Subject: Remote-controlled tracked mower for steep banks

Hello,

We build grounds-care machines, and our customers look after road and railway banks. They want to stop sending people onto them with hand mowers. Please design a remote-controlled tracked slope mower. We expect to build 600 a year.

It should cut 533 mm wide, with the cutting height set from the transmitter anywhere from 20 to 110 mm. It must work on banks of up to 45 degrees in any heading, travel at 2.5 km/h or more, and stay put on the bank with the power off. The blade gets a 250 cc petrol engine. Track and lift drives are electric, 24 V, to suit our customers' chargers, with 1,000 W for travel and 90 N m at each track's drive for short pushes. Crews won't stop to charge during a working day.

The machine shares a trailer, so keep it within 1,050 mm each way in plan and 650 mm high, and under 155 kg. It works outdoors in rain, dust and wet clippings. Banks hide stones, and a strike shouldn't wreck the engine. If the radio signal is lost or someone presses stop on the machine, travel and engine must both cut out, even on a slope.

We are aiming for a works cost of 4,000 euros, and no more than 25,000 euros of tooling in total.

Our works has machining, a press shop, sheet-metal work, welding, plastics moulding and a paint line. Regional suppliers provide castings, forgings, extrusions, rubber parts, springs, electronics and heat treatment.

Regards,
Product manager, grounds-care machines

---

**What a 45 degree bank asks**

I plan on 143 kg, which is 1,403 N. Straight up a 45 degree bank the tracks must push 1,403 x 0.707 = 992 N, or 496 N each. An 11-tooth sprocket on a 60 mm pitch track pulls at a radius of 105 mm, so each needs 52 N m, and about 56 with rolling drag. A 500 W, 3,000 rpm brushed motor gives 1.59 N m. Through 40:1 at 90% that would be 57 N m, with next to nothing in hand. I gear it 45:1, for 64 N m at 67 rpm, or 2.6 km/h. Turning while climbing, at a grip of 1, adds 992 N x 681 / (4 x 782) x 0.105 m = 23 N m, which falls within the 90 N m available at the 37 A limit. The 20 mm output shaft sees 57 MPa of torsion at that peak in its full section, and more at the keyway; bending from the track's pull must still be added.

With the power off, a 4.5 N m spring-applied brake on each motor holds 4.5 x 45 = 203 N m at the sprocket, against 52.

**Where the deck goes**

A full-width deck ahead of the tracks would mow what the tracks later flatten. But the tracks are 889 mm long and the deck 635, and 1,524 mm breaks the trailer limit. So the deck hangs between the tracks. The 533 mm cut needs a 555 mm deck, the side plates stand 594 mm apart inside, and 148 mm tracks bring the width to 930 mm. The price is about 200 mm of uncut grass under each track.

A sprocket at rear-wheel height would put its gearmotor about 100 mm inside the deck's side. I lift the sprocket to 278 mm above ground, so the track runs as a triangle and the motors lie above the deck.

The engine could stand on the chassis and drive the blade by belt. But the deck travels 117 mm, and a 250 mm belt span that is true at mid-travel would be 13 degrees out at either end. The engine therefore stands on the deck, with the blade on its crankshaft. Now about 39 kg rises with the cut and lifts the centre of mass by 39/143 x 117 = 32 mm, which costs slope at high cuts.

**Raising 39 kg and keeping it level**

Four 205 mm cranks carry the deck, and tie rods join front to rear so that it stays level. The worst case is the lowest cut at 45 degrees: 383 N x 0.707 x (115 + 170) mm over a 42.6 mm lever is 1,810 N. One 2,500 N actuator could hold that, but driving the far side through the 22 mm lift tube would twist it by 0.9 degrees and drop that side of the deck by nearly 2 mm. I fit two, at 905 N each. The tube keeps them in step, and their self-locking screws hold without power. They use 45 of their 50 mm stroke, in 11 s. At the lowest cut the front cranks land on the side rails, which take a knock on the deck off the actuators.

**Blade, stones and current**

A one-piece blade passes a stone's blow straight to the crankshaft. Instead a 6 mm S355 carrier holds two hardened 42CrMo4 knives that swing back. At 2,800 rpm the tips run at 78 m/s and each 0.25 kg knife pulls about 4 kN. That pulls the carrier with 19 MPa at the bolt hole. The pull acts some 10.6 mm below its middle, which adds 4,000 x 10.6 / 215 = 197 MPa of bending: about 216 in all, against a yield of 355. The hole's notch and fatigue aren't in that sum and must be worked out.

A 1,000 W generator on the deck, driven by V-belt, feeds two 12 V 12 Ah batteries. Its 35 A doesn't cover a continuous 45 degree climb, which takes up to 46 A for the tracks and 4 A for controls. The batteries supply the other 15 A, for half an hour at best. A bank is mown up, down and across, so a day's current has to be added up; a shortfall calls for a larger generator.

Nose up, the carburettor stands 236 mm above the tank's outlet. A pulse pump on the engine must lift about 1.7 kPa.

**Body and running gear without press tools**

A pressed deck and a moulded hood would use up most of the tooling budget. So body, deck and hood are laser-cut and folded: 3 mm S235 for side plates and deck, 1.5 mm DC01 for hood and rear box. They are welded in a jig and powder coated. Bends must stay straight, apart from the hood's rolled curve, and need reliefs where they end inside a sheet. Windows in the side plates save weight.

Each track beam is a folded 4 mm cheek and shelf. The inner cheek hangs from the middle of the shelf, where no fold can make it, so it is welded in. With the whole weight on one track, 91 mm outside the plate, the root sees 128 N m. Three gussets take it 152 to 163 mm up the plate.

Wheels and sprockets are ductile iron sand castings, which need only patterns. The wheels are turned all over, and each runs on two 6203 bearings. Paired axle sleeves take the clamping force of the M12 bolt. The end axles slide in slots for track tension. On the sprocket, 90 N m puts 9 kN on the 6 mm key, about 125 MPa. The lift cranks turn on steel pins in bronze bushes.

**The rear box and its wiring**

Batteries in the nose would bring the centre of mass 37 mm forward, which the climb would welcome. But a 98 mm deep battery standing on the front cross tube would be hit by the lift tube. They go in the rear box, under a strap, with fuses, contactor and controller.

The motor bus carries 58 A rated and 80 A at peak, through a 100 A fuse. A separate control line runs through the stop button and alone feeds processor, brakes, contactor and ignition relay. Motors driven downhill can't keep it alive. The ignition relay rests closed and earths the ignition, so a dead line stops the engine. It also drops the solenoid that holds off the brake on the engine's flywheel. The starter's lead stays live after a stop, so the solenoid is pulled in from the starter motor's own terminal, which is live only while it cranks, and 0.5 A from the control line holds it. Track speed is open loop, without encoders, which saves money; the operator trims the steering. Cables leave through two grommets high in the box's front wall, run along the side plates and hang to the deck in loops long enough for its lowest setting.

**Building and reaching things**

The frame is welded and coated first. Wheels, gearmotors and sprockets follow, then cranks and actuators. Engine, generator and blade are fitted to the deck on a bench, and the deck is hung on four clipped pins. The tracks are levered on with the tensioners slack. Then come the box's contents and the hood. The hood rests on four pegs while its ten screws are out. The belt guard is split, so both halves come off with the blade in place.

**Against the brief**

- Plan and height: met, about 910 x 930 mm against 1,050 each way, and 549 mm high against 650.
- Mass: not shown. The planned 143 kg is only 12 under the limit of 155, so all parts, fuel and cables must be summed.
- Cut: met, 533 mm wide and 10 to 127 mm high for the 20 to 110 asked, or 6 to 123 where the tracks' spikes sink in. The deck has no skids, so the lowest setting is for level ground.
- Speed and drives: met by calculation, 2.6 km/h against 2.5, 24 V and 2 x 500 W. The peak, 64 x 37 / 26 = 91 N m against 90, assumes 90% gearbox efficiency: it is open until measured, and may need a higher current limit. Continuous torque at 45 degrees has 14% in hand.
- 45 degrees in any heading: not met yet, for want of a margin for bumps. With the rear wheels 75 mm further forward, the mower would tip back at 43.5 degrees with a full tank and the deck fully raised. So the end axles stand 681 mm apart, on tracks of 34 links. The price is 2.5 N m more in turns, and 68 degrees of track round the sprocket instead of 84, which is still two teeth. I estimate the centre of mass, fully raised, at 465 / tan 61 = 258 mm up and 310 mm ahead of the rear axles. It then tips back at atan(310 / 258) = 50 degrees; nose down at 55, across at 61. A bump of 681 x tan 5 = 60 mm under the front wheels uses up the five degrees in hand. A tilt test doesn't answer that: before release the axles must move apart, with 140 mm of length left, or the centre of mass come down. Until a tilt test proves the 50 degrees, the controller therefore refuses to climb past 38 with the cut above 75 mm; then that limit goes. Past 45 it refuses at any height. The tracks also need a grip coefficient of 1 at 45 degrees, and the engine's oil supply must be proved there. A grip of 1 leaves none for turning, so a steel spike stands 4 mm out of each lug. The lugs are 6 mm high, so that with their spikes they reach 10. Where these don't hold in wet grass, the mower hangs on a winch rope, shackled to the two 15 mm lashing holes in its nose, and mows only up and down. That would miss the brief, so it stays open until the buyer answers; no winch is in the model.
- Holding with power off: the brakes hold by calculation, 203 N m against 52; whether the tracks grip at 45 degrees is to be tested.
- Stop and lost signal: provided for, to be tested. A blade that runs down by itself can cut a hand, so the engine has a spring-applied flywheel brake. To stop about 0.05 kg m2 from 293 rad/s in 3 s it needs 5 N m; the run-down is to be timed.
- Stones, rain and dust: to be tested.
- No charging stops: to be tested over a real day's mowing; long steep climbs drain the batteries.
- 600 a year, works cost and tooling: not costed; parts, labour and tooling have to be priced. Folded sheet, sand castings, bought drives and open-loop control serve them.

**To do next**

These trials hold up the release:

1. Once the axles are further apart or the centre of mass is lower, tilt the mower with a full tank at every cut.
2. Measure the drives' peak torque, and the spiked tracks' pull on wet grass.
3. Time the blade's run-down under its brake.
4. Run the engine at 45 degrees; if its oil supply fails, choose another.
5. Try stop, lost signal, stones, rain, dust and a day's mowing.

design.py (build123d, millimetres) builds the pieces and their assembly, and ends with product, the parts list, where each made piece names the folder of its shop programs. Its other words: bodies: what moves as one, the first standing still; joins: how the copies of a body hold; joints: a tree, each at 0 in the pose drawn; stops: copies that meet at the end of a range; loops: pins that close a linkage; couples: gears, screws, belts and cables; cables: drawn only; order: each copy with the way it comes from, and how far; show: about six seconds of the product at work; in_place: wound, tied or threaded where it sits; yearly: how many are made in a year; spec: the ratings, loads, sizes and flows of such a product; drives: what moves each axis; tools: tool points with their payload. Part 1 of 4:

FILE: design.py
"""Radio-controlled tracked hybrid slope mower: 250 cc engine, 533 mm cut, 24 V track and lift drives.

x points to the rear, -y is the machine's left, z is up. The hand transmitter is a controller of its own and is left out.
"""
from math import acos, atan2, cos, dist, pi, radians, sin, sqrt, tan

from build123d import *


SIDES = LEFT, RIGHT = -1, 1
X, Y, Z = Vector(1, 0, 0), Vector(0, 1, 0), Vector(0, 0, 1)
CLEAR = {3: 3.4, 4: 4.5, 5: 5.5, 6: 6.6, 8: 9, 10: 11, 12: 13}  # clearance holes
CLINCH = {5: (6.4, 8.7, 2), 6: (8.7, 11, 4)}  # shank, body, height
WASHER = {6: (6.4, 12, 1.6), 8: (8.4, 16, 1.6), 10: (10.5, 20, 2), 12: (13, 24, 2.5)}
END_WASHER = (8.4, 24, 2)
HUB_FIT = 0.03  # the keyed shafts are bought at h6, so their hubs are bored F7
NUT_H = {4: 3.2, 5: 4.7, 6: 5.2, 8: 6.8, 10: 8.4, 12: 10.8}
FLATS = {4: 7, 5: 8, 6: 10, 8: 13, 10: 16, 12: 18}

# ---- Body
BODY_Y, SIDE_T, SKIN_T = 300, 3, 1.5
INNER_Y = BODY_Y - SIDE_T
NOSE_X, BROW_Z, CHIN_Z, TOP_Z = -400, 423, 291, 549
HOOD_END_X, HOOD_R, HOOD_KNEE = -21, 720, (-228, 537)
HOOD_Y, HOOD_LIP = INNER_Y - 0.5, 20
HOOD_REAR_LIP, RIB_SHORT = 30, 5
REST_D, REST_L, REST_CHAMFER, REST_IN, RESTS_ALONG = 10, 12, 1.5, 21, (45, 340)  # pegs that the hood hangs on while its screws are out
HOOD_LINE = [(NOSE_X, BROW_Z), HOOD_KNEE, (HOOD_END_X, TOP_Z)]
RIB_W, HOOD_SCREW_IN = 26, 15
HOOD_SCREWS_Z, HOOD_SCREWS_ALONG = (313, 394), (70, 223, 379)
TOP_FLANGE, SIDE_FOOT_Z = 20, 130
BOX_X, BOX_FLOOR_Z, BOX_LIP = 337, 320, 22
TAIL_X, TAIL_Z, DOOR_TILT, DOOR_H, DOOR_T = 450, 545, 4.4, 226, 2
SEAL_W, SEAL_T, DOOR_NUT_D, DOOR_NUT_L = 18, 4, 7.1, 4  # the door stops on its nuts, with the foam squeezed to 2.5
DOOR_SEAT = DOOR_T + DOOR_NUT_L - SKIN_T
SILL = (TAIL_Z - BOX_FLOOR_Z - DOOR_SEAT * sin(radians(DOOR_TILT))) / cos(radians(DOOR_TILT))
DRAIN_D, DRAINS = 6, [(x, s * 280) for x in (348, 450) for s in SIDES]
SIDE_OUTLINE = [(NOSE_X, BROW_Z), (NOSE_X, 266, 35), (-196, 266, 45), (-196, 178, 42), (-305, 150, 8), (-305, SIDE_FOOT_Z, 4),
                (388, SIDE_FOOT_Z, 4), (388, 262, 80), (432, 314, 60), (467.5, 317, 4), (TAIL_X, TAIL_Z, 2), (BOX_X, TOP_Z),
                (HOOD_END_X, TOP_Z), (*HOOD_KNEE, HOOD_R)]
FRONT_WINDOW = [(-367, 408, 12), (-252, 478, 640), (-114, 505, 8), (-104, 479, 20), (-72, 473, 6), (-72, 361, 3), (-86, 359, 8),
                (-86, 341, 8), (-66, 339, 8), (-66, 319, 9), (-332, 319, 6), (-338, 346, 20), (-367, 355, 6)]
MIDDLE_WINDOW = [(143, 420, 20), (108, 374, 10), (48, 422, 170), (-31, 432, 6)]
MIDDLE_WINDOW_TOP = {LEFT: [(-31, 508, 16), (0, 514, 6), (5, 526, 3), (93, 526, 3)], RIGHT: [(-31, 514, 20), (98, 516, 14)]}
LOW_WINDOW = [(-31, 388, 10), (35, 380, 120), (118, 319, 3), (-12, 319, 3), (-18, 328, 5), (-31, 329, 4)]
REAR_WINDOW = [(170, 514, 20), (314, 514, 10), (324, 391, 22), (192, 457, 20)]
WELD_SLOT_L, WELD_SLOTS = 18, [(-346, 315.5, 0), (-366.5, 303, 90), (-43, 315.5, 0)]  # slot welds to the cross tube and the rail
RATING_PLATE, RATING_PLATE_AT = (120, 70, 0.5), (-213, 466)
LASHING_HOLE, LASHING_D, TIE_HOLE, TIE_HOLE_D = (-322, 288), 15, (50, 537), 7
# Hood vents: distance from the brow along the hood, then corners (across, along, radius) about that place.
HOOD_VENTS_MIDDLE = [(55, [(-150, -23, 5), (150, -23, 5), (0, 50, 230)]),
                     (213, [(-80, -19, 4), (80, -19, 4), (116, 19, 8), (-116, 19, 8)])]
HOOD_SLOT = [(118, -20, 14), (218, -20, 14), (218, 20, 14), (118, 20, 14)]
HOOD_VENTS_PAIRED = [(117, [(108, -40, 14), (178, -40, 4), (202, -5, 80), (208, 40, 14), (108, 40, 14)]),
                     (214, [(126, -20, 2), (218, -20, 14), (218, 20, 14), (165, 20, 4)]), (268, HOOD_SLOT), (323, HOOD_SLOT)]
MESH_FROM, MESH_PITCH, MESH_WIRE, MESH_ROWS, MESH_COLUMNS = 24, 4, 1.2, 83, 114
LAMP_Y, LAMP_Z, LAMP_W, LAMP_H, LAMP_R, LAMP_DEPTH, LAMP_STUDS, LAMP_LEAD_D = 155, 353, 130, 72, 24, 25, 70, 10
LAMP_BASE_T, LAMP_WALL, LENS_W, LENS_H = 5, 1.5, 96, 40
LENS_Z = LAMP_DEPTH - LAMP_WALL - 0.5
TUBE, TUBE_WALL, TUBE_R = 30, 2, 3
RAIL_FROM, RAIL_TO, RAIL_Z = -310, 110, 302
CROSS_TUBES = [(-353, RAIL_Z), (345, 160)]
CORNER_L = RAIL_FROM - CROSS_TUBES[0][0] - TUBE / 2

# ---- Running gear
TRACK_Y, TRACK_W, TRACK_LINKS = 391, 148, 34
CARCASS, TREAD_H, CORD_DEPTH, HORN_H, HORN_GAP = 14, 6, 9, 28, 22
CENTRE_GROOVE, SIPE, SIPES = (3, 0.8), (1.6, 1.2), (19, 27.5, 36, 44.5, 53, 61.5)
SPIKE_H = 4  # on a hard floor the mower stands on its spikes
RUN_Z = CARCASS + TREAD_H + SPIKE_H
BEAM_X, BEAM_T, BEAM_W, BEAM_TOP_Z, BEAM_HALF, CHEEK_R = 41.5, 4, 80, 143, 346.5, 37
BEAM_OUT_Y, BEAM_IN_Y = TRACK_Y + BEAM_W / 2, TRACK_Y - BEAM_W / 2
END_WHEEL_D, MID_WHEEL_D, WHEEL_W, HUB_D, HUB_W = 160, 134, 16, 54, 44
AXLE_X, AXLE_Z, MID_AXLE_Z = 340.5, RUN_Z + END_WHEEL_D / 2, RUN_Z + MID_WHEEL_D / 2
AXLE_SLOT_X, AXLE_SLOT_L, WHEEL_SLOT_W, MID_SLOT_L, END_SLOT_X = 326.5, 76, 24, 138, 228.5
BEARING_BORE, BEARING_D, BEARING_W, BEARING_SPLIT = 17, 40, 12, 24.4  # 6203
HUB_BORE, SEAT_D, SLEEVE_D, SLEEVE_BORE = 34, BEARING_D - 0.015, 23, 12.5
SLEEVE_PLAY, SLEEVE_LEAD = 0.5, 1  # room to each cheek for coat and weld, which the axle bolt draws shut
SLEEVE_L = BEAM_W / 2 - BEAM_T - SLEEVE_PLAY
JOURNAL_D, JOURNAL_L = BEARING_BORE - 0.02, HUB_W / 2 + 0.2  # end float, so that the axle bolt can't load the balls
LUG_X, LUG_T, LUG_W, LUG_H, STUD_OUT, STUD_L = 242.5, 5, 28, 34, 15, 120
ANGLE_T, ANGLE_REACH, ANGLE_TAIL, ANGLE_H = 4, 24, 17, 27
GUSSET_T, GUSSETS_X, FRONT_GUSSET_X = 4, (97, 300), -172
GUSSET = [(0, 0), (63, 0), (63, 4, 2), (9, 152, 3), (0, 152)]
FRONT_GUSSET = [(0, 0), (63, 0), (63, 4, 2), (11, 76, 30), (11, 163, 4), (0, 163)]
DRIVE_X, DRIVE_Z = 200, 278
TEETH, ROOT_R, TIP_R, TOOTH_ROOT, TOOTH_TIP, TOOTH_PHASE = 11, 96, 106, 28, 15, -114.6  # puts a land of the track under the middle wheel
SPROCKET_W, RIM_R, SPOKE_W, SPOKE_ANGLE, BOSS_R, DRAFT = 18, 73, 26, 60, 31, 2
BOSS_IN, BOSS_OUT, RECESS_D, RECESS_Z = 34, 13, 32, 6
SPIGOT_D, SPIGOT_L = 46, 22
DRIVE_SHAFT_D, DRIVE_KEY = 20, (6, 6, 36)  # DIN 6885 key
DRIVE_BORE = DRIVE_SHAFT_D + HUB_FIT
MOTOR_OFFSET, MOTOR_R, MOTOR_BOSS_R, GEAR_BOSS_R, GEARBOX_T, MOTOR_L, BRAKE_L = 67, 51, 54, 50, 15, 79, 20
GEARBOX_SCREWS, GEARBOX_THREAD = [(-58, 22), (58, 22), (-40, -50), (40, -50)], 13

# ---- Deck lift
PIVOT_X, PIVOT_SPAN, PIVOT_D = -277, 300, 12
ARM_L, ARM_DROOP, LIFT_RANGE = 205, 24, (-32, 9)
ARM_END = (ARM_L * cos(radians(ARM_DROOP)), -ARM_L * sin(radians(ARM_DROOP)))
CRANK_T, ARM_Y, ACTUATOR_Y, FORK_GAP = 6, 260.5, 274, 21
CHEEK_Y = ARM_Y + CRANK_T + FORK_GAP
LIFT_TUBE_AT, ROD_PIN_AT, TIE_PIN_AT, BRIDGE_FROM, BRIDGE_UP = (-15, 103), (27, 69), (-5, 75), -6, 44
# At the lowest cut the bridge's heel lands on the side rail, which then takes a knock on the deck off the actuator
BRIDGE_TO = ((BRIDGE_UP - CRANK_T / 2) * cos(radians(LIFT_RANGE[0])) - TUBE / 2) / -sin(radians(LIFT_RANGE[0]))
LIFT_TUBE_D, LIFT_TUBE_WALL, LIFT_TUBE_L = 22, 3, 592
BUSH_D, BUSH_FLANGE_D, BUSH_FLANGE_T, PLAY = 16, 24, 3, 0.5
TAIL_PIN, TAIL_PIN_D, TAIL_EYE_W, TAIL_LUG_T = (-76, 350), 8, 12, 3
TAIL_LUG_Y = INNER_Y - TUBE - TAIL_LUG_T / 2
SPACER_D, SPACER_BORE, SPACER_L = 14, 8.5, INNER_Y - ACTUATOR_Y - TAIL_EYE_W / 2 - PLAY
ROD_PIN = (PIVOT_X + ROD_PIN_AT[0], RAIL_Z + ROD_PIN_AT[1])
ACTUATOR_L, ROD_D, ACTUATOR_MOTOR_UP = dist(TAIL_PIN, ROD_PIN), 20, 38
GEAR_CASE_FROM, GEAR_CASE_TO, BARREL_TO, CAP_TO, ACTUATOR_MOTOR_TO = 13, 33, 113, 121, 97
GEAR_CASE_SEAM, ACTUATOR_MOTOR_D, END_SHIELD_T = 27, 41, 6
BALL_W, ROD_END_L, TIE_ROD_L = 12, 36, 260
TIE_Y = ARM_Y - CRANK_T / 2 - SPACER_L - BALL_W / 2
HANGER_Y = ARM_Y - CRANK_T - BUSH_FLANGE_T - PLAY
# Pins: shank, head across, head high, grip, groove, clip thickness.
PIVOT_PIN = (PIVOT_D, 22, 4, BODY_Y - ARM_Y + CRANK_T / 2 + WASHER[12][2] + PLAY, 9, 1.1)
HANGER_PIN = (PIVOT_D, 18, 3, ARM_Y - HANGER_Y + CRANK_T + WASHER[12][2] + PLAY, 9, 1.1)
ACTUATOR_PIN = (TAIL_PIN_D, 12, 3, BODY_Y - TAIL_LUG_Y + TAIL_LUG_T / 2 + PLAY, 6, 0.7)

# ---- Deck, engine and blade
DECK_Z, DECK_T, DECK_FRONT, DECK_L, DECK_W, SKIRT_H, DECK_LIP = 197, 3, -337, 635, 555, 105, 34
SKIRT_R, SKIRT_HOLE_IN = 55, 12
FLAP_W, FLAP_H, FLAP_T, FLAP_FINGERS, SLIT_L, SLIT_W = 544, 107, 3, 9, 62, 1.5
FLAP_BOLTS, FLAP_PITCH, FLAP_BOLT_DOWN, STRIP_W, STRIP_H, STRIP_T = 11, 50.5, 18, 538, 28, 3
ENGINE_X, ENGINE_PCD, ENGINE_PILOT_D = -20, 203, 60  # three-bolt mower flange
COWL_R, STARTER_AT, STARTER_D = 130, (42, 96), 54
# SAE J609 mower crankshaft: 7/8 x 3 5/32 inch, with a 3/16 inch key, tapped 3/8-24 UNF
CRANK_D, CRANK_L, CRANK_KEY, BLADE_BOLT_D, BLADE_BOLT_PITCH, BLADE_BOLT_L = 22.225, 80.2, (4.76, 4.76, 56), 9.525, 1.058, 31.75
TANK_X, TANK_Y, TANK_Z, FILLER_AT, BRACKET_T, BRACKET_EAR = (115, 295), (0, 115), (132, 224), (215, 75), 3, 8
THROTTLE_AT, THROTTLE_W, THROTTLE_LEAN, THROTTLE_SWING, LEVER_W, LEVER_T = (235, 141, 200), 32, 17, 25, 8, 2
THROTTLE_RANGE = [s * THROTTLE_SWING - THROTTLE_LEAN for s in SIDES]
THROTTLE_SEAT_Y, THROTTLE_SCREW_Y = THROTTLE_AT[1] - THROTTLE_W / 2, THROTTLE_AT[1] + THROTTLE_W / 2 - 5
CARBURETTOR_AT = (-182, -108, 79)
PUMP_AT, PUMP_D, PUMP_SEAT_X, OUTLET_AT, NIPPLE_L, HOSE_D = (106, 20, 72), 50, 75, (205, 55), 12, 8
BELT_ANGLE, BELT_SPAN, BELT_SLACKEN, BELT_TAKE_UP = -20, 252, 17, 14
GENERATOR_D, GENERATOR_H, RECTIFIER, PILLAR_SQUARE = 120, 125, (50, 44, 28), 64
FOOT_T, FOOT_BOLTS = 8, [(a * 25, b * 70) for a in SIDES for b in SIDES]  # beside the belt guard, with their nuts on top
COVER_FROM, COVER_TO, COVER_W, COVER_Z = -85, 60, 152, (120, TANK_Z[1])
PILLAR_Z = COVER_Z[1] - SKIN_T
GENERATOR_SHAFT_D, GENERATOR_KEY = 17, (5, 5, 14)
CRANK_BORE, GENERATOR_BORE = CRANK_D + HUB_FIT, GENERATOR_SHAFT_D + HUB_FIT
ENGINE_PULLEY_D, GENERATOR_PULLEY_D, PULLEY_W, PULLEY_DOWN = 100, 64, 20, 11
GROOVE_W, GROOVE_DEPTH, BELT_H = 9.7, 11, 8  # ISO 4183 section SPZ
GROOVE_ANGLE = {ENGINE_PULLEY_D: 38, GENERATOR_PULLEY_D: 34}  # ISO 4183: the narrower groove up to a datum diameter of 80
BLADE_HUB_D, BLADE_HUB_L, BLADE_FLANGE_D, BLADE_FLANGE_T, DRIVE_BOLTS = 40, 51, 74, 10, 56
GUARD_L, GUARD_FLANGED, GUARD_CAP_L, GUARD_W, GUARD_H, GUARD_FLANGE = 302, 192, 120, 114, 40, 22
GUARD_BOLTS = [(x, s * 69) for x in (100, 180, -100) for s in SIDES]
CUT_D, BLADE_ANGLE, CARRIER_T, KNIFE_T, KNIFE_W, KNIFE_DROP = 533, 75, 6, 4, 56, 8
KNIFE_PIVOT, SHOULDER_D, KNIFE_PLAY, KNIFE_BOLT_L = 140, 18, 0.4, 24
KNIFE_KNEES, EDGE_L, EDGE_ANGLE, EDGE_LAND = (168, 192), 68, 25, 0.4
KNIFE_TIP = sqrt((CUT_D / 2) ** 2 - (KNIFE_W / 2) ** 2)
CARRIER_DOWN = PULLEY_DOWN + PULLEY_W + BLADE_HUB_L
ENGINE_BOLTS = [(ENGINE_PCD / 2 * cos(radians(a + BELT_ANGLE)), ENGINE_PCD / 2 * sin(radians(a + BELT_ANGLE))) for a in (60, 180, 300)]

# ---- Rear box and what it holds
VENT_AT, FAN, FAN_T, FAN_HOLES, PETALS = (404, 428), 80, 25, 71.5, 18
FILTER, FILTER_T, FILTER_HOLES = 96, 6, 82.5
SOCKET_AT, SOCKET_D, SOCKET_HOLES, SOCKET_T, SOCKET_DEPTH = (413, 511), 22, 41, 3, 22
GROMMET_Y, GROMMET_Z, GROMMET_D = 276, 519, 30
DOOR_SCREWS = [(u, v) for v in (-13, 13 - DOOR_H) for u in (-260, 0, 260)]
PANEL_D, PANEL_DEPTH, STOP_AT, SWITCH_AT, METER_AT = 22, 44, (0, -62), (-90, -62), (-170, -62)
BATTERY, POLE_AT, POLE_D, POLE_H = (98, 151, 95), (32, 62), 12, 8  # 12 V 12 Ah traction block with M5 bolted poles
BATTERY_X = BOX_X + SKIN_T + BATTERY[0] / 2
STRAP_T, STRAP_W, STRAP_FOOT, STRAP_HOOK, STRAP_BOLT_Y = 2, 30, 28, 20, 172
LINER_T, LINER_GAP, LINER_LEG = 3, 2, 40  # foam, squeezed by a third
CONTACTOR_AT, CONTACTOR_H, POST_SPAN, POST_H = (395, 225), 48, 28, 10
FUSES_AT, FUSE_BOX, FLOOR_HOLES = (395, -225), (60, 70, 36), 40
FUSE_POSTS = {"battery": (18, 22), "main": (-18, 22), "generator": (-18, -22), "charger": (18, -22), "control": (0, 0)}
EARTH_AT, EARTH_BAR, EARTH_STUDS = (440, 228), (80, 22, 18), (-30, -10, 10, 30)
TIE_MOUNT, LOOM_OFF, LOOM = 20, 10, {LEFT: [(148, 492), (-52, 476)], RIGHT: [(148, 468), (-52, 472)]}  # cable ties on the side plates
PAD, PAD_V = (50, 26, 4.5), -16
RECEIVER, RECEIVER_AT = (45, 25, 14), (-130, 500)
SMA_D, SMA_L, AERIAL_L, BAY_AERIAL_AT, DOOR_AERIAL_AT = 6.35, 10, 32, (-225, 516), (-230, -35)  # 1/4-36 bulkhead stubs, each upright on its sheet
TRAY_Y, TRAY_Z, TRAY_T, TRAY_SCREW_SPAN, TRAY_SCREW_DOWN = 114, 492, 2, 297, 9
BOARD_W, BOARD_H, BOARD_T, BOARD_R, STANDOFF_D, STANDOFF_L = 280, 92, 1.6, 3, 4.2, 6
BOARD_HOLES = [(u, v) for u in (-135, -20, 62, 135) for v in (-41, 41)]
POWER_V, SIGNAL_V, TERMINAL_PITCH, TERMINAL_H, TRAY_WINDOW = -36, 37, 14, 10, (28, 14)
BRIDGES, TERMINALS = {"lift": -104, "left motor": -52, "right motor": 104}, {"minus": 1, "plus": 39}
SIGNAL_PLUGS = {"receiver": -120, "control": -36, "lamps": -2, "fan": 14, "contactor": 28, "left brake": 46, "right brake": 78, "engine": 100}
BOARD_PLUGS = {name: (u, v) for row, v in (({**BRIDGES, **TERMINALS}, POWER_V), (SIGNAL_PLUGS, SIGNAL_V)) for name, u in row.items()}


# ======== Outlines and places

def outline(corners):
    """A face through corners (u, v) or (u, v, radius)."""
    points, spans = [Vector(*c[:2]) for c in corners], []
    for k, (corner, p) in enumerate(zip(corners, points)):
        a, b = (points[k - 1] - p).normalized(), (points[(k + 1) % len(points)] - p).normalized()
        r, half = corner[2] if len(corner) > 2 else 0, acos(max(a.dot(b), -1)) / 2
        spans.append((p + a * (r / tan(half)), p + (a + b).normalized() * (r / sin(half) - r), p + b * (r / tan(half))) if r else (p,))
    arcs = [Edge.make_three_point_arc(*s) for s in spans if len(s) == 3]
    lines = [Edge.make_line(a[-1], b[0]) for a, b in zip(spans, spans[1:] + spans[:1]) if (a[-1] - b[0]).length > 1e-6]
    face = Face(Wire(arcs + lines))
    return face if face.normal_at().Z > 0 else -face


def beside(line, gap):
    """The polyline that runs gap to the left of line."""
    ways = [(Vector(*b[:2]) - Vector(*a[:2])).normalized() for a, b in zip(line, line[1:])]
    normals = [Vector(-w.Y, w.X) for w in ways]
    pairs = zip(normals[:1] + normals, normals + normals[-1:])
    return [tuple(Vector(*p[:2]) + (a + b) * (gap / (1 + a.dot(b))))[:2] for p, (a, b) in zip(line, pairs)]


def folded(line, t, r):
    """Section of a bent sheet: line is one face, the metal lies to its right; r inside each bend, unless a corner gives its own."""
    other, near, far = beside(line, -t), [line[0]], []
    for a, b, c, q in zip(line, line[1:], line[2:], other[1:]):
        turns_left = (b[0] - a[0]) * (c[1] - b[1]) > (b[1] - a[1]) * (c[0] - b[0])
        inside = b[2] if len(b) > 2 else r
        near.append((*b[:2], inside + t * (not turns_left)))
        far.append((*q, inside + t * turns_left))
    return outline([*near, line[-1], other[-1], *far[::-1], other[0]])


def wrap(circles):
    """The edges of a taut line, anticlockwise round circles (u, v, r); a negative r is a hollow corner."""
    nexts = circles[1:] + circles[:1]
    leave = [atan2(b[1] - a[1], b[0] - a[0]) - acos((a[2] - b[2]) / dist(a[:2], b[:2])) for a, b in zip(circles, nexts)]
    on, edges = lambda c, angle: (c[0] + c[2] * cos(angle), c[1] + c[2] * sin(angle)), []
    for k, (a, b) in enumerate(zip(circles, nexts)):
        turn = (leave[k] - leave[k - 1]) % (2 * pi) - 2 * pi * (a[2] < 0)
        edges.append(Edge.make_three_point_arc(*(on(a, leave[k] - turn * f) for f in (1, 0.5, 0))))
        edges.append(Edge.make_line(on(a, leave[k]), on(b, leave[k])))
    return edges


def wrapped(circles):
    return Face(Wire(wrap(circles)))


def along(edges, s):
    """Place and direction at the distance s along a chain of edges."""
    for edge in edges:
        if s <= edge.length + 1e-6:
            return edge.position_at(s / edge.length), edge.tangent_at(s / edge.length)
        s -= edge.length


def swung(point, angle):
    a = radians(angle)
    return point[0] * cos(a) - point[1] * sin(a), point[0] * sin(a) + point[1] * cos(a)


def square(side):
    return [(a * side / 2, b * side / 2) for a in SIDES for b in SIDES]


def at(x, y, z, way=Z, across=None):
    """A place whose z axis points along way, and its x axis along across."""
    return Location(Plane((x, y, z), x_dir=across or (Y if abs(way.X) > 0.9 else X), z_dir=way))


def upright(x, y, z, side):
    """A place whose z axis points out of that side of the machine, with y up."""
    return at(x, y, z, Y * side, X * -side)


def flipped(place, z=0):
    return place * Location((0, 0, z), (180, 0, 0))


def hood_plane(s):
    """On the hood's outer face, s from the brow: x across the machine, y up the hood, z out."""
    brow, knee, end = (Vector(*p) for p in HOOD_LINE)
    first, last = (knee - brow).normalized(), (end - knee).normalized()
    reach = HOOD_R * tan(acos(first.dot(last)) / 2)
    a, b = knee - first * reach, knee + last * reach
    p, way = along([Edge.make_line(brow, a), Edge.make_tangent_arc(a, first, b), Edge.make_line(b, end)], s)
    return Plane((p.X, 0, p.Y), x_dir=-Y, z_dir=(-way.Y, 0, way.X))


HOOD_SCREWS = [(NOSE_X + HOOD_SCREW_IN, z) for z in HOOD_SCREWS_Z] + [
    tuple(hood_plane(s).offset(-HOOD_SCREW_IN).origin)[::2] for s in HOOD_SCREWS_ALONG]
HOOD_RESTS = [tuple(hood_plane(s).offset(-REST_IN).origin)[::2] for s in RESTS_ALONG]
PIVOTS = [(PIVOT_X, RAIL_Z), (PIVOT_X + PIVOT_SPAN, RAIL_Z)]
HANGERS = [(x + ARM_END[0], z + ARM_END[1]) for x, z in PIVOTS]
TIE_PINS = [(x + TIE_PIN_AT[0], z + TIE_PIN_AT[1]) for x, z in PIVOTS]
AXLES = [(BEAM_X - AXLE_X, AXLE_Z), (BEAM_X, MID_AXLE_Z), (BEAM_X + AXLE_X, AXLE_Z)]
DOOR = Plane((TAIL_X, 0, TAIL_Z), x_dir=Y, z_dir=(cos(radians(DOOR_TILT)), 0, sin(radians(DOOR_TILT))))
TRAY = Plane((BOX_X + SKIN_T, TRAY_Y, TRAY_Z), x_dir=Y, z_dir=X)
TRAY_SCREWS = [(s * TRAY_SCREW_SPAN / 2, -TRAY_SCREW_DOWN) for s in SIDES]
FLOOR_UNITS = [Pos(*CONTACTOR_AT), Pos(*FUSES_AT), Pos(*EARTH_AT) * Rot(0, 0, 90)]
FLOOR_SCREWS = [tuple((p * Pos(s * FLOOR_HOLES / 2, 0)).position)[:2] for p in FLOOR_UNITS for s in SIDES]
FLAP_HOLES = [(k - FLAP_BOLTS // 2) * FLAP_PITCH for k in range(FLAP_BOLTS)]


# ======== Chassis: laser-cut and folded steel, welded in a jig and powder coated

def side_plate(side):
    flange_from, flange_to, bend_z = HOOD_END_X + SIDE_T, BOX_X - SIDE_T, TOP_Z - 2 * SIDE_T
    with BuildPart() as plate:
        with BuildSketch(Plane.XZ):
            add(outline(SIDE_OUTLINE))
            for window in (FRONT_WINDOW, MIDDLE_WINDOW_TOP[side] + MIDDLE_WINDOW, LOW_WINDOW, REAR_WINDOW):
                add(outline(window), mode=Mode.SUBTRACT)
            with Locations(((flange_from + flange_to) / 2, bend_z)):
                Rectangle(flange_to - flange_from, 3 * SIDE_T, align=(Align.CENTER, Align.MIN), mode=Mode.SUBTRACT)
            with Locations((flange_from - SIDE_T / 2, TOP_Z), (flange_to + SIDE_T / 2, TOP_Z)):  # bend reliefs
                SlotOverall(6.5 * SIDE_T, SIDE_T, rotation=90, mode=Mode.SUBTRACT)
            holes = [(HOOD_SCREWS, CLEAR[6]), (PIVOTS, PIVOT_D + 0.2), ([TAIL_PIN], TAIL_PIN_D + 0.2), ([LASHING_HOLE], LASHING_D),
                     ([(DRIVE_X, DRIVE_Z)], 2 * GEAR_BOSS_R + 1), ([(DRIVE_X, DRIVE_Z + MOTOR_OFFSET)], 2 * MOTOR_BOSS_R + 2),
                     ([(DRIVE_X + u, DRIVE_Z + v) for u, v in GEARBOX_SCREWS], CLEAR[8])]
            for places, d in holes:
                with Locations(*places):
                    Circle(d / 2, mode=Mode.SUBTRACT)
            for x, z, angle in WELD_SLOTS:
                with Locations((x, z)):
                    Rectangle(WELD_SLOT_L, SIDE_T, rotation=angle, mode=Mode.SUBTRACT)
            with Locations(VENT_AT):
                with Locations(*square(FILTER_HOLES if side == LEFT else FAN_HOLES)):
                    Circle(CLEAR[4] / 2, mode=Mode.SUBTRACT)
                if side == LEFT:
                    RectangleRounded(FILTER - 24, FILTER - 24, 10, mode=Mode.SUBTRACT)
                else:
                    Circle(2.5, mode=Mode.SUBTRACT)
                    with PolarLocations(0, PETALS, start_angle=90):
                        add(wrapped([(19, 0, 1.6), (36, 0, 3.6)]), mode=Mode.SUBTRACT)
            if side == LEFT:
                with Locations(SOCKET_AT):
                    Circle(SOCKET_D / 2 + 0.25, mode=Mode.SUBTRACT)
                    with GridLocations(SOCKET_HOLES, 0, 2, 1):
                        Circle(CLEAR[4] / 2, mode=Mode.SUBTRACT)
                with Locations(TIE_HOLE):
                    Circle(TIE_HOLE_D / 2, mode=Mode.SUBTRACT)
        extrude(amount=SIDE_T / 2, both=True)
        flange = [(side * SIDE_T / 2, bend_z - 0.5), (side * SIDE_T / 2, TOP_Z), (side * (SIDE_T / 2 - TOP_FLANGE), TOP_Z)]
        extrude(Plane.YZ.offset(flange_from) * folded(flange[::-side], SIDE_T, SIDE_T), amount=flange_to - flange_from)
    return plate.part


def make_left_side_plate():
    return side_plate(LEFT)


def make_right_side_plate():
    return side_plate(RIGHT)


def cheek_sketch(top):
    """A cheek of the track beam, about the beam's middle at axle height."""
    with BuildSketch(Plane.XZ) as cheek:
        SlotCenterToCenter(2 * BEAM_HALF, 2 * CHEEK_R)
        with Locations((0, top)):
            Rectangle(2 * BEAM_HALF, 2 * CHEEK_R, align=(Align.CENTER, Align.MIN), mode=Mode.SUBTRACT)
        with GridLocations(2 * AXLE_SLOT_X, 0, 2, 1):
            SlotOverall(AXLE_SLOT_L, CLEAR[12], mode=Mode.SUBTRACT)
        with Locations((0, MID_AXLE_Z - AXLE_Z)):
            Circle(CLEAR[12] / 2, mode=Mode.SUBTRACT)
    return cheek.sketch


def make_track_beam():
    """Outer cheek and shelf; the origin lies on the cheek's outer face, and the shelf runs toward +y."""
    top, shelf = BEAM_TOP_Z - AXLE_Z, BEAM_OUT_Y - BODY_Y
    with BuildPart() as beam:
        extrude(cheek_sketch(top - 2 * BEAM_T), amount=BEAM_T, dir=Y)
        with Locations(*[(s * (BEAM_HALF - BEAM_T / 2), 0, top - BEAM_T) for s in SIDES]):  # bend reliefs
            Box(BEAM_T, 3 * BEAM_T, 3.2 * BEAM_T, mode=Mode.SUBTRACT)
        section = folded([(0, top - 3 * BEAM_T), (0, top), (shelf, top)], BEAM_T, BEAM_T)
        extrude(Plane.YZ * section, amount=BEAM_HALF - BEAM_T, both=True)
        with BuildSketch(Plane.XY.offset(top)):
            with Locations((0, BEAM_W / 2)):
                SlotOverall(MID_SLOT_L, WHEEL_SLOT_W)
                with GridLocations(2 * BEAM_HALF, 0, 2, 1):
                    SlotOverall(2 * (BEAM_HALF - END_SLOT_X), WHEEL_SLOT_W)
        extrude(amount=-BEAM_T, mode=Mode.SUBTRACT)
    return beam.part


def make_inner_cheek():  # welded against a gauge block at each axle
    top = BEAM_TOP_Z - BEAM_T - AXLE_Z
    with BuildPart() as cheek:
        extrude(cheek_sketch(top), amount=BEAM_T / 2, both=True)
    return cheek.part


def gusset(corners):
    with BuildPart() as plate:
        extrude(outline(corners), amount=GUSSET_T / 2, both=True)
    return plate.part


def make_gusset():
    return gusset(GUSSET)


def make_front_gusset():
    return gusset(FRONT_GUSSET)


def make_tension_lug():
    with BuildPart() as lug:
        with BuildSketch():
            add(outline([(0, -LUG_H / 2), (LUG_W, -LUG_H / 2, 2), (LUG_W, LUG_H / 2, 2), (0, LUG_H / 2)]))
            with Locations((STUD_OUT, 0)):
                Circle(CLEAR[10] / 2, mode=Mode.SUBTRACT)
        extrude(amount=LUG_T / 2, both=True)
    return lug.part


def box_tube(length, holes=()):
    with BuildPart() as tube:
        with BuildSketch(Plane.YZ):
            RectangleRounded(TUBE, TUBE, TUBE_R)
            RectangleRounded(TUBE - 2 * TUBE_WALL, TUBE - 2 * TUBE_WALL, TUBE_R - TUBE_WALL, mode=Mode.SUBTRACT)
        extrude(amount=length)
        for x, d in holes:
            with Locations(Plane.XZ), Locations((x, 0)):
                Hole(d / 2)
    return tube.part


RAIL_HOLES = [(x - RAIL_FROM, PIVOT_D + 0.2) for x, _ in PIVOTS]
CROSS_TUBE_HOLES = [(INNER_Y, 5)]  # weld vent and drain


def make_side_rail():
    return box_tube(RAIL_TO - RAIL_FROM, RAIL_HOLES)


def make_cross_tube():
    return box_tube(2 * INNER_Y, CROSS_TUBE_HOLES)


def make_corner_plate():  # boxes in the gap between rail and front cross tube, so that the tracks can't splay
    with BuildPart() as plate:
        Box(CORNER_L, TUBE, GUSSET_T)
    return plate.part


def make_actuator_lug():
    with BuildPart() as lug:
        with BuildSketch():
            add(outline([(-10, 10, 9), (-10, RAIL_Z - TAIL_PIN[1] - 5, 2), (30, RAIL_Z - TAIL_PIN[1] - 5, 2), (30, -32, 10), (10, 10, 9)]))
            Circle(TAIL_PIN_D / 2 + 0.1, mode=Mode.SUBTRACT)
        extrude(amount=TAIL_LUG_T / 2, both=True)
    return lug.part


def make_rear_box():
    """Top, front wall and floor in one sheet, with a lip above and below for the door."""
    seat = lambda v: tuple(DOOR.from_local_coords((0, v, -DOOR_SEAT)))[::2]
    with BuildPart() as box:
        section = folded([seat(BOX_LIP - SILL), seat(-SILL), (BOX_X, BOX_FLOOR_Z), (BOX_X, TOP_Z), seat(0), seat(-BOX_LIP)], SKIN_T, SKIN_T)
        extrude(Plane.XZ * section, amount=INNER_Y, both=True)
        with Locations(DOOR.offset(-DOOR_SEAT)), Locations(*DOOR_SCREWS):
            Hole(DOOR_NUT_D / 2, depth=2 * SKIN_T)
        with Locations(at(BOX_X, *BAY_AERIAL_AT, X)):
            Hole(CLEAR[6] / 2, depth=2 * SKIN_T)
        with Locations(TRAY), Locations(*TRAY_SCREWS):
            Hole(CLEAR[5] / 2, depth=2 * SKIN_T)
        with Locations(*[at(BOX_X, s * GROMMET_Y, GROMMET_Z, X) for s in SIDES]):
            Hole(GROMMET_D / 2, depth=2 * SKIN_T)
        with Locations(*[(BATTERY_X, s * STRAP_BOLT_Y, BOX_FLOOR_Z) for s in SIDES]):
            Hole(CLEAR[6] / 2, depth=2 * SKIN_T)
        for places, d in ((FLOOR_SCREWS, CLEAR[5]), (DRAINS, DRAIN_D)):
            with Locations(*[(x, y, BOX_FLOOR_Z) for x, y in places]):
                Hole(d / 2, depth=2 * SKIN_T)
    return box.part


def make_door_jamb():  # joins the box's two lips, so that the seal bears all round
    with BuildPart() as jamb:
        with BuildSketch():
            Rectangle(BOX_LIP, SILL - 2 * BOX_LIP)
        extrude(amount=-SKIN_T)
    return jamb.part


def make_door_seal():
    wide, high = 2 * INNER_Y - 6, DOOR_H - 7
    with BuildPart() as seal:
        with BuildSketch(Plane.XY.offset(-DOOR_T)):
            with Locations((0, -DOOR_H / 2)):
                Rectangle(wide, high)
                Rectangle(wide - 2 * SEAL_W, high - 2 * SEAL_W, mode=Mode.SUBTRACT)
            with Locations(*DOOR_SCREWS):
                Circle(DOOR_NUT_D / 2 + 0.5, mode=Mode.SUBTRACT)
        extrude(amount=-SEAL_T)
    return seal.part


def make_rating_plate():
    with BuildPart() as plate:
        with BuildSketch():
            RectangleRounded(*RATING_PLATE[:2], 2)
        extrude(amount=RATING_PLATE[2])
    return plate.part


def make_door():
    with BuildPart() as door:
        with BuildSketch():
            with Locations((0, -DOOR_H / 2)):
                RectangleRounded(2 * INNER_Y - 3, DOOR_H - 2, 3)
            with Locations(*DOOR_SCREWS):
                Circle(CLEAR[5] / 2, mode=Mode.SUBTRACT)
            with Locations(STOP_AT, SWITCH_AT, METER_AT):
                Circle(PANEL_D / 2 + 0.2, mode=Mode.SUBTRACT)
            with Locations(DOOR_AERIAL_AT):
                Circle(CLEAR[6] / 2, mode=Mode.SUBTRACT)
        extrude(amount=-DOOR_T)
    return door.part


# ======== Hood

def make_hood():
    brow, knee, end = HOOD_LINE
    with BuildPart() as hood:
        section = folded([(NOSE_X + HOOD_LIP, CHIN_Z), (NOSE_X, CHIN_Z), brow, (*knee, HOOD_R - SKIN_T), end, (HOOD_END_X, TOP_Z - HOOD_REAR_LIP)],
                         SKIN_T, SKIN_T)
        extrude(Plane.XZ * section, amount=HOOD_Y, both=True)
        vents = HOOD_VENTS_MIDDLE + [(s, [(side * u, v, r) for u, v, r in corners]) for s, corners in HOOD_VENTS_PAIRED for side in SIDES]
        for s, corners in vents:
            extrude(hood_plane(s) * outline(corners), amount=6, both=True, mode=Mode.SUBTRACT)
        with Locations(*[at(NOSE_X, s * LAMP_Y, LAMP_Z, X) for s in SIDES]):
            Hole(LAMP_LEAD_D / 2, depth=2 * SKIN_T)
            with GridLocations(LAMP_STUDS, 0, 2, 1):
                Hole(CLEAR[5] / 2, depth=2 * SKIN_T)
    return hood.part


def make_hood_rib():  # carries the nuts of the hood screws
    brow, knee, end = HOOD_LINE
    line = [(NOSE_X, CHIN_Z + 8), brow, knee, tuple(Vector(*end) + (Vector(*knee) - Vector(*end)).normalized() * RIB_SHORT)[:2]]
    a, b = beside(line, -SKIN_T), beside(line, -SKIN_T - RIB_W)
    with BuildPart() as rib:
        with BuildSketch(Plane.XZ):
            add(outline([(*a[0], 2), (*a[1], 4), (*a[2], HOOD_R - SKIN_T), a[3], (*b[3], 4), (*b[2], 0.85 * HOOD_R), (*b[1], 10), (*b[0], 4)]))
            with Locations(*HOOD_SCREWS):
                Circle(CLINCH[6][0] / 2, mode=Mode.SUBTRACT)
            with Locations(*HOOD_RESTS):  # flared notches that find the pegs
                add(wrapped([(0, -0.3, REST_D / 2 + 0.3), (0, -20, REST_D)]), mode=Mode.SUBTRACT)
        extrude(amount=SIDE_T / 2, both=True)
    return rib.part


def make_hood_rest():
    with BuildPart() as peg:
        post(REST_D, 0, REST_L)
        chamfer(peg.edges().sort_by(Axis.Z)[0], REST_CHAMFER)  # takes the weld, so that no bead stands under the rib
    return peg.part


def make_hood_mesh():
    """Welded wire mesh under the vents: hoops that follow the hood, and straight wires under them."""
    rows = [hood_plane(MESH_FROM + k * MESH_PITCH) for k in range(MESH_ROWS)]
    rim = lambda depth: [tuple(p.offset(-depth).origin)[::2] for p in (rows[0], rows[MESH_ROWS // 2], rows[-1])]
    with BuildPart() as hoop:
        with BuildSketch(Plane.XZ):
            with BuildLine():
                top, under = ThreePointArc(*rim(SKIN_T)), ThreePointArc(*rim(SKIN_T + MESH_WIRE / 2))
                Line(top @ 0, under @ 0)
                Line(top @ 1, under @ 1)
            make_face()
        extrude(amount=MESH_WIRE / 2, both=True)
    wire = Box(MESH_COLUMNS * MESH_PITCH, MESH_WIRE, MESH_WIRE / 2).solid()
    hoops = [Pos(0, (k - (MESH_COLUMNS - 1) / 2) * MESH_PITCH) * hoop.solid() for k in range(MESH_COLUMNS)]
    return Compound(hoops + [row.offset(-SKIN_T - 0.75 * MESH_WIRE).location * wire for row in rows])


def make_lamp_base():
    with BuildPart() as base:
        with BuildSketch():
            RectangleRounded(LAMP_W, LAMP_H, LAMP_R)
        extrude(amount=LAMP_BASE_T)
        fillet(base.edges().group_by(Axis.Z)[-1], 2)
        with GridLocations(LAMP_STUDS, 0, 2, 1):
            Cylinder(2.5, 11, align=(Align.CENTER, Align.CENTER, Align.MAX))
    return base.part


def make_lamp_rim():
    with BuildPart() as rim:
        with BuildSketch(Plane.XY.offset(LAMP_BASE_T)):
            RectangleRounded(LAMP_W - 8, LAMP_H - 8, LAMP_R - 4)
        extrude(amount=LENS_Z - LAMP_BASE_T, taper=4)
        fillet(rim.edges().group_by(Axis.Z)[-1], 4)
        with BuildSketch():
            RectangleRounded(LENS_W, LENS_H, 8)
            with Locations((0, -LAMP_H / 2)):
                Rectangle(LENS_W - 16, LAMP_H - LENS_H)
        extrude(amount=LAMP_DEPTH, mode=Mode.SUBTRACT)
    return rim.part


def make_lamp_lens():
    with BuildPart() as lens:
        with BuildSketch(Plane.XY.offset(LAMP_BASE_T)):
            RectangleRounded(LENS_W, LENS_H, 8)
            with Locations((0, -LENS_H / 2 - 5)):
                Rectangle(LENS_W - 16, 12)
        extrude(amount=LENS_Z - LAMP_BASE_T - 4)
        with Locations(*[(0, v, LENS_Z - 6.5) for v in (-23.5, -9, 9)]):
            Cylinder(6.5, LENS_W - 18, rotation=(0, 90, 0))
    return lens.part


def make_lamp_cover():
    with BuildPart() as cover:
        with BuildSketch(Plane.XY.offset(LAMP_BASE_T)):
            RectangleRounded(LAMP_W - 4, LAMP_H - 4, LAMP_R - 2)
        extrude(amount=LAMP_DEPTH - LAMP_BASE_T, taper=2)
        fillet(cover.edges().group_by(Axis.Z)[-1], 4)
        offset(amount=-LAMP_WALL, openings=cover.faces().sort_by(Axis.Z)[0])
    return cover.part


# ======== Running gear

def wheel_profile(d):
    """Half the section of a road wheel, from the middle of its bore outward."""
    return [(HUB_BORE / 2, 0), (HUB_BORE / 2, HUB_W / 2 - BEARING_W), (SEAT_D / 2, HUB_W / 2 - BEARING_W), (SEAT_D / 2, HUB_W / 2 - 0.5),
            (SEAT_D / 2 + 0.5, HUB_W / 2), (HUB_D / 2 - 1, HUB_W / 2), (HUB_D / 2, HUB_W / 2 - 1), (HUB_D / 2, WHEEL_W / 2 + 3),
            (HUB_D / 2 + 3, WHEEL_W / 2), (d / 2 - 2, WHEEL_W / 2), (d / 2, WHEEL_W / 2 - 2), (d / 2, 0)]


def road_wheel(d):
    with BuildPart() as wheel:
        revolve(Plane.XZ * outline(wheel_profile(d)), Axis.Z)
        mirror(about=Plane.XY)
    return wheel.part


def make_end_wheel():
    return road_wheel(END_WHEEL_D)


def make_middle_wheel():
    return road_wheel(MID_WHEEL_D)


def turned(profile):
    with BuildPart() as piece:
        revolve(Plane.XZ * outline(profile), Axis.Z)
    return piece.part


SLEEVE_PROFILE = [(SLEEVE_BORE / 2, 0), (JOURNAL_D / 2 - 0.5, 0), (JOURNAL_D / 2, 0.5), (JOURNAL_D / 2, JOURNAL_L), (SLEEVE_D / 2, JOURNAL_L),
                  (SLEEVE_D / 2, SLEEVE_L - SLEEVE_LEAD), (SLEEVE_D / 2 - SLEEVE_LEAD, SLEEVE_L), (SLEEVE_BORE / 2, SLEEVE_L)]


def make_axle_sleeve():  # two meet in each wheel and take the axle bolt's load off the bearings
    return turned(SLEEVE_PROFILE)


def make_tension_angle():
    """Lies on the cheek about the axle bolt; its stud is welded to the flange, toward +x."""
    with BuildPart() as angle:
        section = folded([(ANGLE_REACH, ANGLE_H), (ANGLE_REACH, 0), (-ANGLE_TAIL, 0)], ANGLE_T, ANGLE_T)
        extrude(Plane.XZ * section, amount=LUG_H / 2, both=True)
        fillet(angle.edges().filter_by(Axis.Z).group_by(Axis.X)[0], 4)
        Hole(CLEAR[12] / 2)
    return angle.part

def sprocket_blank():
    """The casting's shape, drafted both ways from its middle plane."""
    flank = (TOOTH_ROOT - TOOTH_TIP) / 2 / (TIP_R - ROOT_R)
    tooth = outline([(ROOT_R - 3, -TOOTH_ROOT / 2 - 3 * flank), (TIP_R, -TOOTH_TIP / 2, 4), (TIP_R, TOOTH_TIP / 2, 4), (ROOT_R - 3, TOOTH_ROOT / 2 + 3 * flank)])
    with BuildSketch() as rim:
        Circle(ROOT_R)
        with PolarLocations(0, TEETH, start_angle=TOOTH_PHASE):
            add(tooth)
    with BuildSketch() as windows:
        Circle(RIM_R)
        Circle(BOSS_R + 2, mode=Mode.SUBTRACT)
        for angle in (SPOKE_ANGLE, SPOKE_ANGLE + 90):
            Rectangle(2 * ROOT_R, SPOKE_W, rotation=angle, mode=Mode.SUBTRACT)
        fillet(windows.vertices(), 7)
    with BuildSketch(Plane.XY.offset(SPROCKET_W / 2 - 3)) as panels:
        Circle(RIM_R + 9)
        Circle(BOSS_R + 0.5, mode=Mode.SUBTRACT)
        for angle in (SPOKE_ANGLE, SPOKE_ANGLE + 90):
            Rectangle(2 * ROOT_R, 9, rotation=angle, mode=Mode.SUBTRACT)
        fillet(panels.vertices(), 4)
    with BuildPart() as recesses:
        extrude(panels.sketch, amount=4, taper=-3 * DRAFT)
        fillet(recesses.edges().group_by(Axis.Z)[0], 2)
    with BuildPart() as blank:
        extrude(rim.sketch, amount=SPROCKET_W / 2, taper=DRAFT)
        add(recesses.part, mode=Mode.SUBTRACT)
        extrude(windows.sketch, amount=SPROCKET_W / 2, taper=-DRAFT, mode=Mode.SUBTRACT)
        mirror(about=Plane.XY)
        r, shoulder, face = SPIGOT_D / 2, SPIGOT_L - BOSS_IN, SPROCKET_W / 2
        revolve(Plane.XZ * outline([(0, -BOSS_IN), (r - 0.5, -BOSS_IN), (r, 0.5 - BOSS_IN), (r, shoulder), (r + 2, shoulder), (r + 2.3, -face, 2.5),
                                    (BOSS_R + 0.5, -face), (BOSS_R + 0.5, face), (BOSS_R - 1.8, face, 2.2), (BOSS_R - 2, BOSS_OUT), (0, BOSS_OUT)]), Axis.Z)
    return blank.part


def keyway_top(d, key):
    return d / 2 + key[1] / 2 - 0.2


def keyway(d, key):
    """A hub's keyway, toward +x."""
    return outline([(0, -key[0] / 2), (keyway_top(d, key), -key[0] / 2), (keyway_top(d, key), key[0] / 2), (0, key[0] / 2)])


SPROCKET_BORE = [(RECESS_D / 2, BOSS_OUT), (RECESS_D / 2, RECESS_Z), (DRIVE_BORE / 2, RECESS_Z), (DRIVE_BORE / 2, 0.5 - BOSS_IN), (DRIVE_BORE / 2 + 0.5, -BOSS_IN)]


def make_sprocket():
    with BuildPart() as sprocket:
        add(sprocket_blank())
        revolve(Plane.XZ * outline([(0, BOSS_OUT), *SPROCKET_BORE, (0, -BOSS_IN)]), Axis.Z, mode=Mode.SUBTRACT)
        extrude(keyway(DRIVE_BORE, DRIVE_KEY), amount=BOSS_IN, both=True, mode=Mode.SUBTRACT)
    return sprocket.part


def track_loop(depth):
    """The circles that the track wraps, depth outside its running face."""
    return [(DRIVE_X, DRIVE_Z, ROOT_R + depth), (*AXLES[0], END_WHEEL_D / 2 + depth), (*AXLES[2], END_WHEEL_D / 2 + depth)]


def make_track():
    """Endless rubber track on steel cores: two rows of guide horns and a row of pockets inside, staggered lugs with steel spikes outside."""
    cord = wrap(track_loop(CORD_DEPTH))
    length = sum(e.length for e in cord)
    pitch, start = length / TRACK_LINKS, cord[0] @ 0
    first = (ROOT_R + CORD_DEPTH) * ((radians(TOOTH_PHASE) - atan2(start.Y - DRIVE_Z, start.X - DRIVE_X)) % (2 * pi / TEETH))

    def station(k):  # x along the track, y across it, z outward from the running face
        p, way = along(cord, (first + k * pitch) % length)
        return Plane((p.X, 0, p.Y), x_dir=(way.X, 0, way.Y), z_dir=(way.Y, 0, -way.X)).offset(-CORD_DEPTH).location

    def block(*levels):
        return Solid.make_loft([Wire.make_polygon([(u, v, z) for u, v in corners]) for z, corners in levels], ruled=True)

    oblong = lambda u, v0, v1: [(-u, v0), (u, v0), (u, v1), (-u, v1)]
    edge = TRACK_W / 2
    lug = block((CARCASS - 6, [(-16, 3), (13, 3), (15, 17), (27, 21), (27, 47), (12, 56), (7, edge), (-21, edge), (-17, 44)]),
                (CARCASS + TREAD_H, [(-7, 11), (4, 11), (6, 26), (17, 29), (17, 39), (3, 46), (-2, edge - 5), (-12, edge - 5), (-7, 42)]))
    lug = lug.cut(*[block((CARCASS + TREAD_H - SIPE[1], oblong(30, v, v + SIPE[0])), (RUN_Z + 1, oblong(30, v, v + SIPE[0]))) for v in SIPES])
    spike = block((CARCASS + TREAD_H - 2, oblong(2.5, 30, 35)), (RUN_Z, oblong(1, 31.5, 33.5)))
    groove = wrapped(track_loop(RUN_Z)) - wrapped(track_loop(CARCASS - CENTRE_GROOVE[1]))
    horns = [block((-HORN_H, oblong(8, s * (HORN_GAP / 2 + 3), s * (HORN_GAP / 2 + 11))), (1, oblong(15, s * HORN_GAP / 2, s * (HORN_GAP / 2 + 15)))) for s in SIDES]
    pocket = block((-4, oblong(21, -10, 10)), (TIP_R - ROOT_R + 1.5, oblong(12, -10, 10)))
    with BuildPart() as track:
        extrude(Plane.XZ * wrapped(track_loop(CARCASS)), amount=edge, both=True)
        chamfer([e for e in track.edges() if abs(e.center().Y) > edge - 1], 5)
        extrude(Plane.XZ * wrapped(track_loop(0)), amount=edge, both=True, mode=Mode.SUBTRACT)
        extrude(Plane.XZ * groove, amount=CENTRE_GROOVE[0] / 2, both=True, mode=Mode.SUBTRACT)
        add([station(k) * pocket for k in range(TRACK_LINKS)], mode=Mode.SUBTRACT)
        add([station(k + 0.5) * horn for k in range(TRACK_LINKS) for horn in horns])
        add([station(k + f) * Rot(0, 0, turn) * lug for k in range(TRACK_LINKS) for f, turn in ((0.25, 0), (0.75, 180))])
        add([station(k + f) * Rot(0, 0, turn) * spike for k in range(TRACK_LINKS) for f, turn in ((0.25, 0), (0.75, 180))])
    return track.part


def post(d, z0, z1, place=(0, 0), mode=Mode.ADD):
    """Adds a round bar from z0 to z1 to the part that is being built."""
    with Locations((*place, (z0 + z1) / 2)):
        return Cylinder(d / 2, abs(z1 - z0), mode=mode)


def make_gearbox():
    """Offset reducer of the gearmotor; z = 0 is its flange, on the inside of the side plate."""
    nose = TRACK_Y - BOSS_IN - INNER_Y - 4
    (u0, v0), (u1, v1) = GEARBOX_SCREWS[1::2]
    with BuildPart() as gearbox:
        extrude(wrapped([(0, MOTOR_OFFSET, MOTOR_BOSS_R + 3), (-u0, v0, 10), (-u1, v1, 10), (0, -20, 46), (u1, v1, 10), (u0, v0, 10)]), amount=-GEARBOX_T)
        post(2 * MOTOR_BOSS_R, 0, SIDE_T + 3, (0, MOTOR_OFFSET))
        revolve(Plane.XZ * outline([(0, 0), (GEAR_BOSS_R, 0), (GEAR_BOSS_R, 32, 6), (27, 36, 5), (24, nose, 2), (0, nose)]), Axis.Z)
        post(25.2, 10, nose, mode=Mode.SUBTRACT)
        for u in SIDES:
            post(8, SIDE_T, SIDE_T + 3, (u * 9, MOTOR_OFFSET + 43), Mode.SUBTRACT)
        for place in GEARBOX_SCREWS:
            post(8, -GEARBOX_THREAD, 0, place, Mode.SUBTRACT)
    return gearbox.part


def make_drive_motor():
    with BuildPart() as motor:
        post(2 * MOTOR_R, -GEARBOX_T - MOTOR_L, -GEARBOX_T, (0, MOTOR_OFFSET))
    return motor.part


def make_motor_brake():
    back = -GEARBOX_T - MOTOR_L
    with BuildPart() as brake:
        post(2 * MOTOR_R + 3, back - BRAKE_L, back, (0, MOTOR_OFFSET))
        chamfer(brake.edges().sort_by(Axis.Z)[0], 5)
        post(56, back - BRAKE_L - 6, back - BRAKE_L, (0, MOTOR_OFFSET))
        with Locations(*[(0, MOTOR_OFFSET, back - k * BRAKE_L / 4) for k in (1, 2)]):  # seams of the end shield and the brake's cover
            Torus(MOTOR_R + 1.5, 0.6, mode=Mode.SUBTRACT)
    return brake.part


def key_seat(d, key, z):
    """Cuts a shaft's key seat, toward +x, in the part that is being built."""
    with BuildSketch(Plane((d / 2 - key[1] * 0.6, 0, z), x_dir=Z, z_dir=X)) as seat:
        SlotOverall(key[2], key[0])
    return extrude(seat.sketch, amount=key[1], mode=Mode.SUBTRACT)


DRIVE_KEY_Z = (RECESS_Z - BOSS_IN) / 2


def make_drive_shaft():
    """Output shaft of the gearmotor, about the sprocket's middle plane."""
    with BuildPart() as shaft:
        post(DRIVE_SHAFT_D, -BOSS_IN, RECESS_Z - 0.5)
        chamfer(shaft.edges().sort_by(Axis.Z)[-1], 0.5)
        post(25, INNER_Y + 10.2 - TRACK_Y, -BOSS_IN)
        post(8, RECESS_Z - 22, RECESS_Z, mode=Mode.SUBTRACT)
        key_seat(DRIVE_SHAFT_D, DRIVE_KEY, DRIVE_KEY_Z)
    return shaft.part


def make_key(d, key):
    with BuildPart() as bar:
        with BuildSketch(Plane((d / 2 - key[1] * 0.6, 0, 0), x_dir=Z, z_dir=X)):
            SlotOverall(key[2], key[0])
        extrude(amount=key[1])
    return bar.part


# ======== Deck lift

def crank_plate(circles, holes):
    with BuildPart() as crank:
        with BuildSketch():
            add(wrapped(circles))
            for place, d in holes:
                with Locations(place):
                    Circle(d / 2, mode=Mode.SUBTRACT)
        extrude(amount=CRANK_T / 2, both=True)
    return crank.part


CRANK_HOLES = [((0, 0), BUSH_D), (ARM_END, BUSH_D), (TIE_PIN_AT, CLEAR[8])]


def make_front_crank():
    return crank_plate([(0, 0, 24), (*ARM_END, 16), (66, 30, -30), (*ROD_PIN_AT, 14), (*LIFT_TUBE_AT, 19)],
                       CRANK_HOLES + [(LIFT_TUBE_AT, LIFT_TUBE_D + 0.3), (ROD_PIN_AT, 8.2)])


def make_rear_crank():
    return crank_plate([(0, 0, 24), (*ARM_END, 16), (58, 38, -36), (*TIE_PIN_AT, 15)], CRANK_HOLES)


def make_crank_cheek():
    return crank_plate([(-4, 43, 5), (27, 43, 4), (*ROD_PIN_AT, 12), (36, 115, -32), (*LIFT_TUBE_AT, 18)],
                       [(LIFT_TUBE_AT, LIFT_TUBE_D + 0.3), (ROD_PIN_AT, 8.2)])


def make_crank_bridge():
    with BuildPart() as bridge:
        Box(BRIDGE_TO - BRIDGE_FROM, FORK_GAP, CRANK_T, align=(Align.MIN, Align.CENTER, Align.CENTER))
    return bridge.part


def make_lift_tube():
    with BuildPart() as tube:
        Cylinder(LIFT_TUBE_D / 2, LIFT_TUBE_L)
        Hole(LIFT_TUBE_D / 2 - LIFT_TUBE_WALL)
    return tube.part


BUSH_PROFILE = [(PIVOT_D / 2, -CRANK_T), (BUSH_D / 2 - 0.3, -CRANK_T), (BUSH_D / 2 + 0.02, 0.6 - CRANK_T), (BUSH_D / 2 + 0.02, 0), (BUSH_FLANGE_D / 2, 0),
                (BUSH_FLANGE_D / 2, BUSH_FLANGE_T), (PIVOT_D / 2 + 0.3, BUSH_FLANGE_T), (PIVOT_D / 2, BUSH_FLANGE_T - 0.3)]


def make_crank_bush():
    return turned(BUSH_PROFILE)


def pin_profile(pin):
    """A headed pin with a groove for an E-clip; the shank points to -z and is 0.1 under size, to run in a pressed bush after plating."""
    d, head_d, head_h, grip, groove_d, clip_t = pin
    r, tip = d / 2 - 0.05, -grip - clip_t - 3
    return [(0, tip), (r - 0.6, tip), (r, tip + 0.6), (r, -grip - clip_t - 0.1), (groove_d / 2, -grip - clip_t - 0.1), (groove_d / 2, -grip), (r, -grip),
            (r, 0), (head_d / 2, 0), (head_d / 2, head_h - 0.8), (head_d / 2 - 0.8, head_h), (0, head_h)]


def make_pivot_pin():
    return turned(pin_profile(PIVOT_PIN))


def make_hanger_pin():
    return turned(pin_profile(HANGER_PIN))


def make_actuator_pin():
    return turned(pin_profile(ACTUATOR_PIN))


def make_spacer():  # beside each actuator's tail and each rod end
    return make_ring(SPACER_BORE, SPACER_D, SPACER_L)


def make_actuator_body():
    """Tail eye, gear case and barrel; the origin is the tail pin, and the rod runs along x."""
    case = outline([(-20, -20, 6), (20, -20, 6), (20, ACTUATOR_MOTOR_UP + 21, 19), (-20, ACTUATOR_MOTOR_UP + 21, 19)])
    with BuildPart() as body:
        extrude(Plane.YZ.offset(GEAR_CASE_FROM) * case, amount=GEAR_CASE_TO - GEAR_CASE_FROM)
        fillet(body.edges().group_by(Axis.X)[0], 3)
        with BuildSketch(Plane.YZ.offset(GEAR_CASE_SEAM)):
            add(case)
            offset(amount=-0.6, mode=Mode.SUBTRACT)
        extrude(amount=0.8, mode=Mode.SUBTRACT)
        with Locations(Plane.YZ):
            post(ACTUATOR_MOTOR_D, GEAR_CASE_TO, GEAR_CASE_TO + END_SHIELD_T, (0, ACTUATOR_MOTOR_UP))
            for s in SIDES:  # the case's screws
                post(6, GEAR_CASE_TO, GEAR_CASE_TO + 3, (s * 16, 17.5))
                post(2.5, GEAR_CASE_TO + 1.5, GEAR_CASE_TO + 3, (s * 16, 17.5), Mode.SUBTRACT)
        extrude(Plane.YZ.offset(GEAR_CASE_TO) * barrel_section(), amount=BARREL_TO - GEAR_CASE_TO)
        with BuildSketch(Plane.XZ):
            add(outline([(GEAR_CASE_FROM, -9), (GEAR_CASE_FROM, 9), (-9, 9, 8.5), (-9, -9, 8.5)]))
            Circle(TAIL_PIN_D / 2 + 0.03, mode=Mode.SUBTRACT)
        extrude(amount=TAIL_EYE_W / 2, both=True)
        with Locations(Plane.YZ):
            post(ROD_D + 0.2, GEAR_CASE_FROM + 6, BARREL_TO, mode=Mode.SUBTRACT)
    return body.part


def barrel_section():
    return outline([(-18, -19, 3), (18, -19, 3), (18, 16, 14), (-18, 16, 14)])


def make_actuator_cap():
    with BuildPart() as cap:
        extrude(Plane.YZ.offset(BARREL_TO) * barrel_section(), amount=CAP_TO - BARREL_TO)
        with Locations(Plane.YZ):
            post(ROD_D + 0.2, BARREL_TO, CAP_TO, mode=Mode.SUBTRACT)
    return cap.part


def make_actuator_motor():
    with BuildPart() as motor:
        with Locations(Plane.YZ):
            post(ACTUATOR_MOTOR_D, GEAR_CASE_TO + END_SHIELD_T, ACTUATOR_MOTOR_TO - END_SHIELD_T, (0, ACTUATOR_MOTOR_UP))
    return motor.part
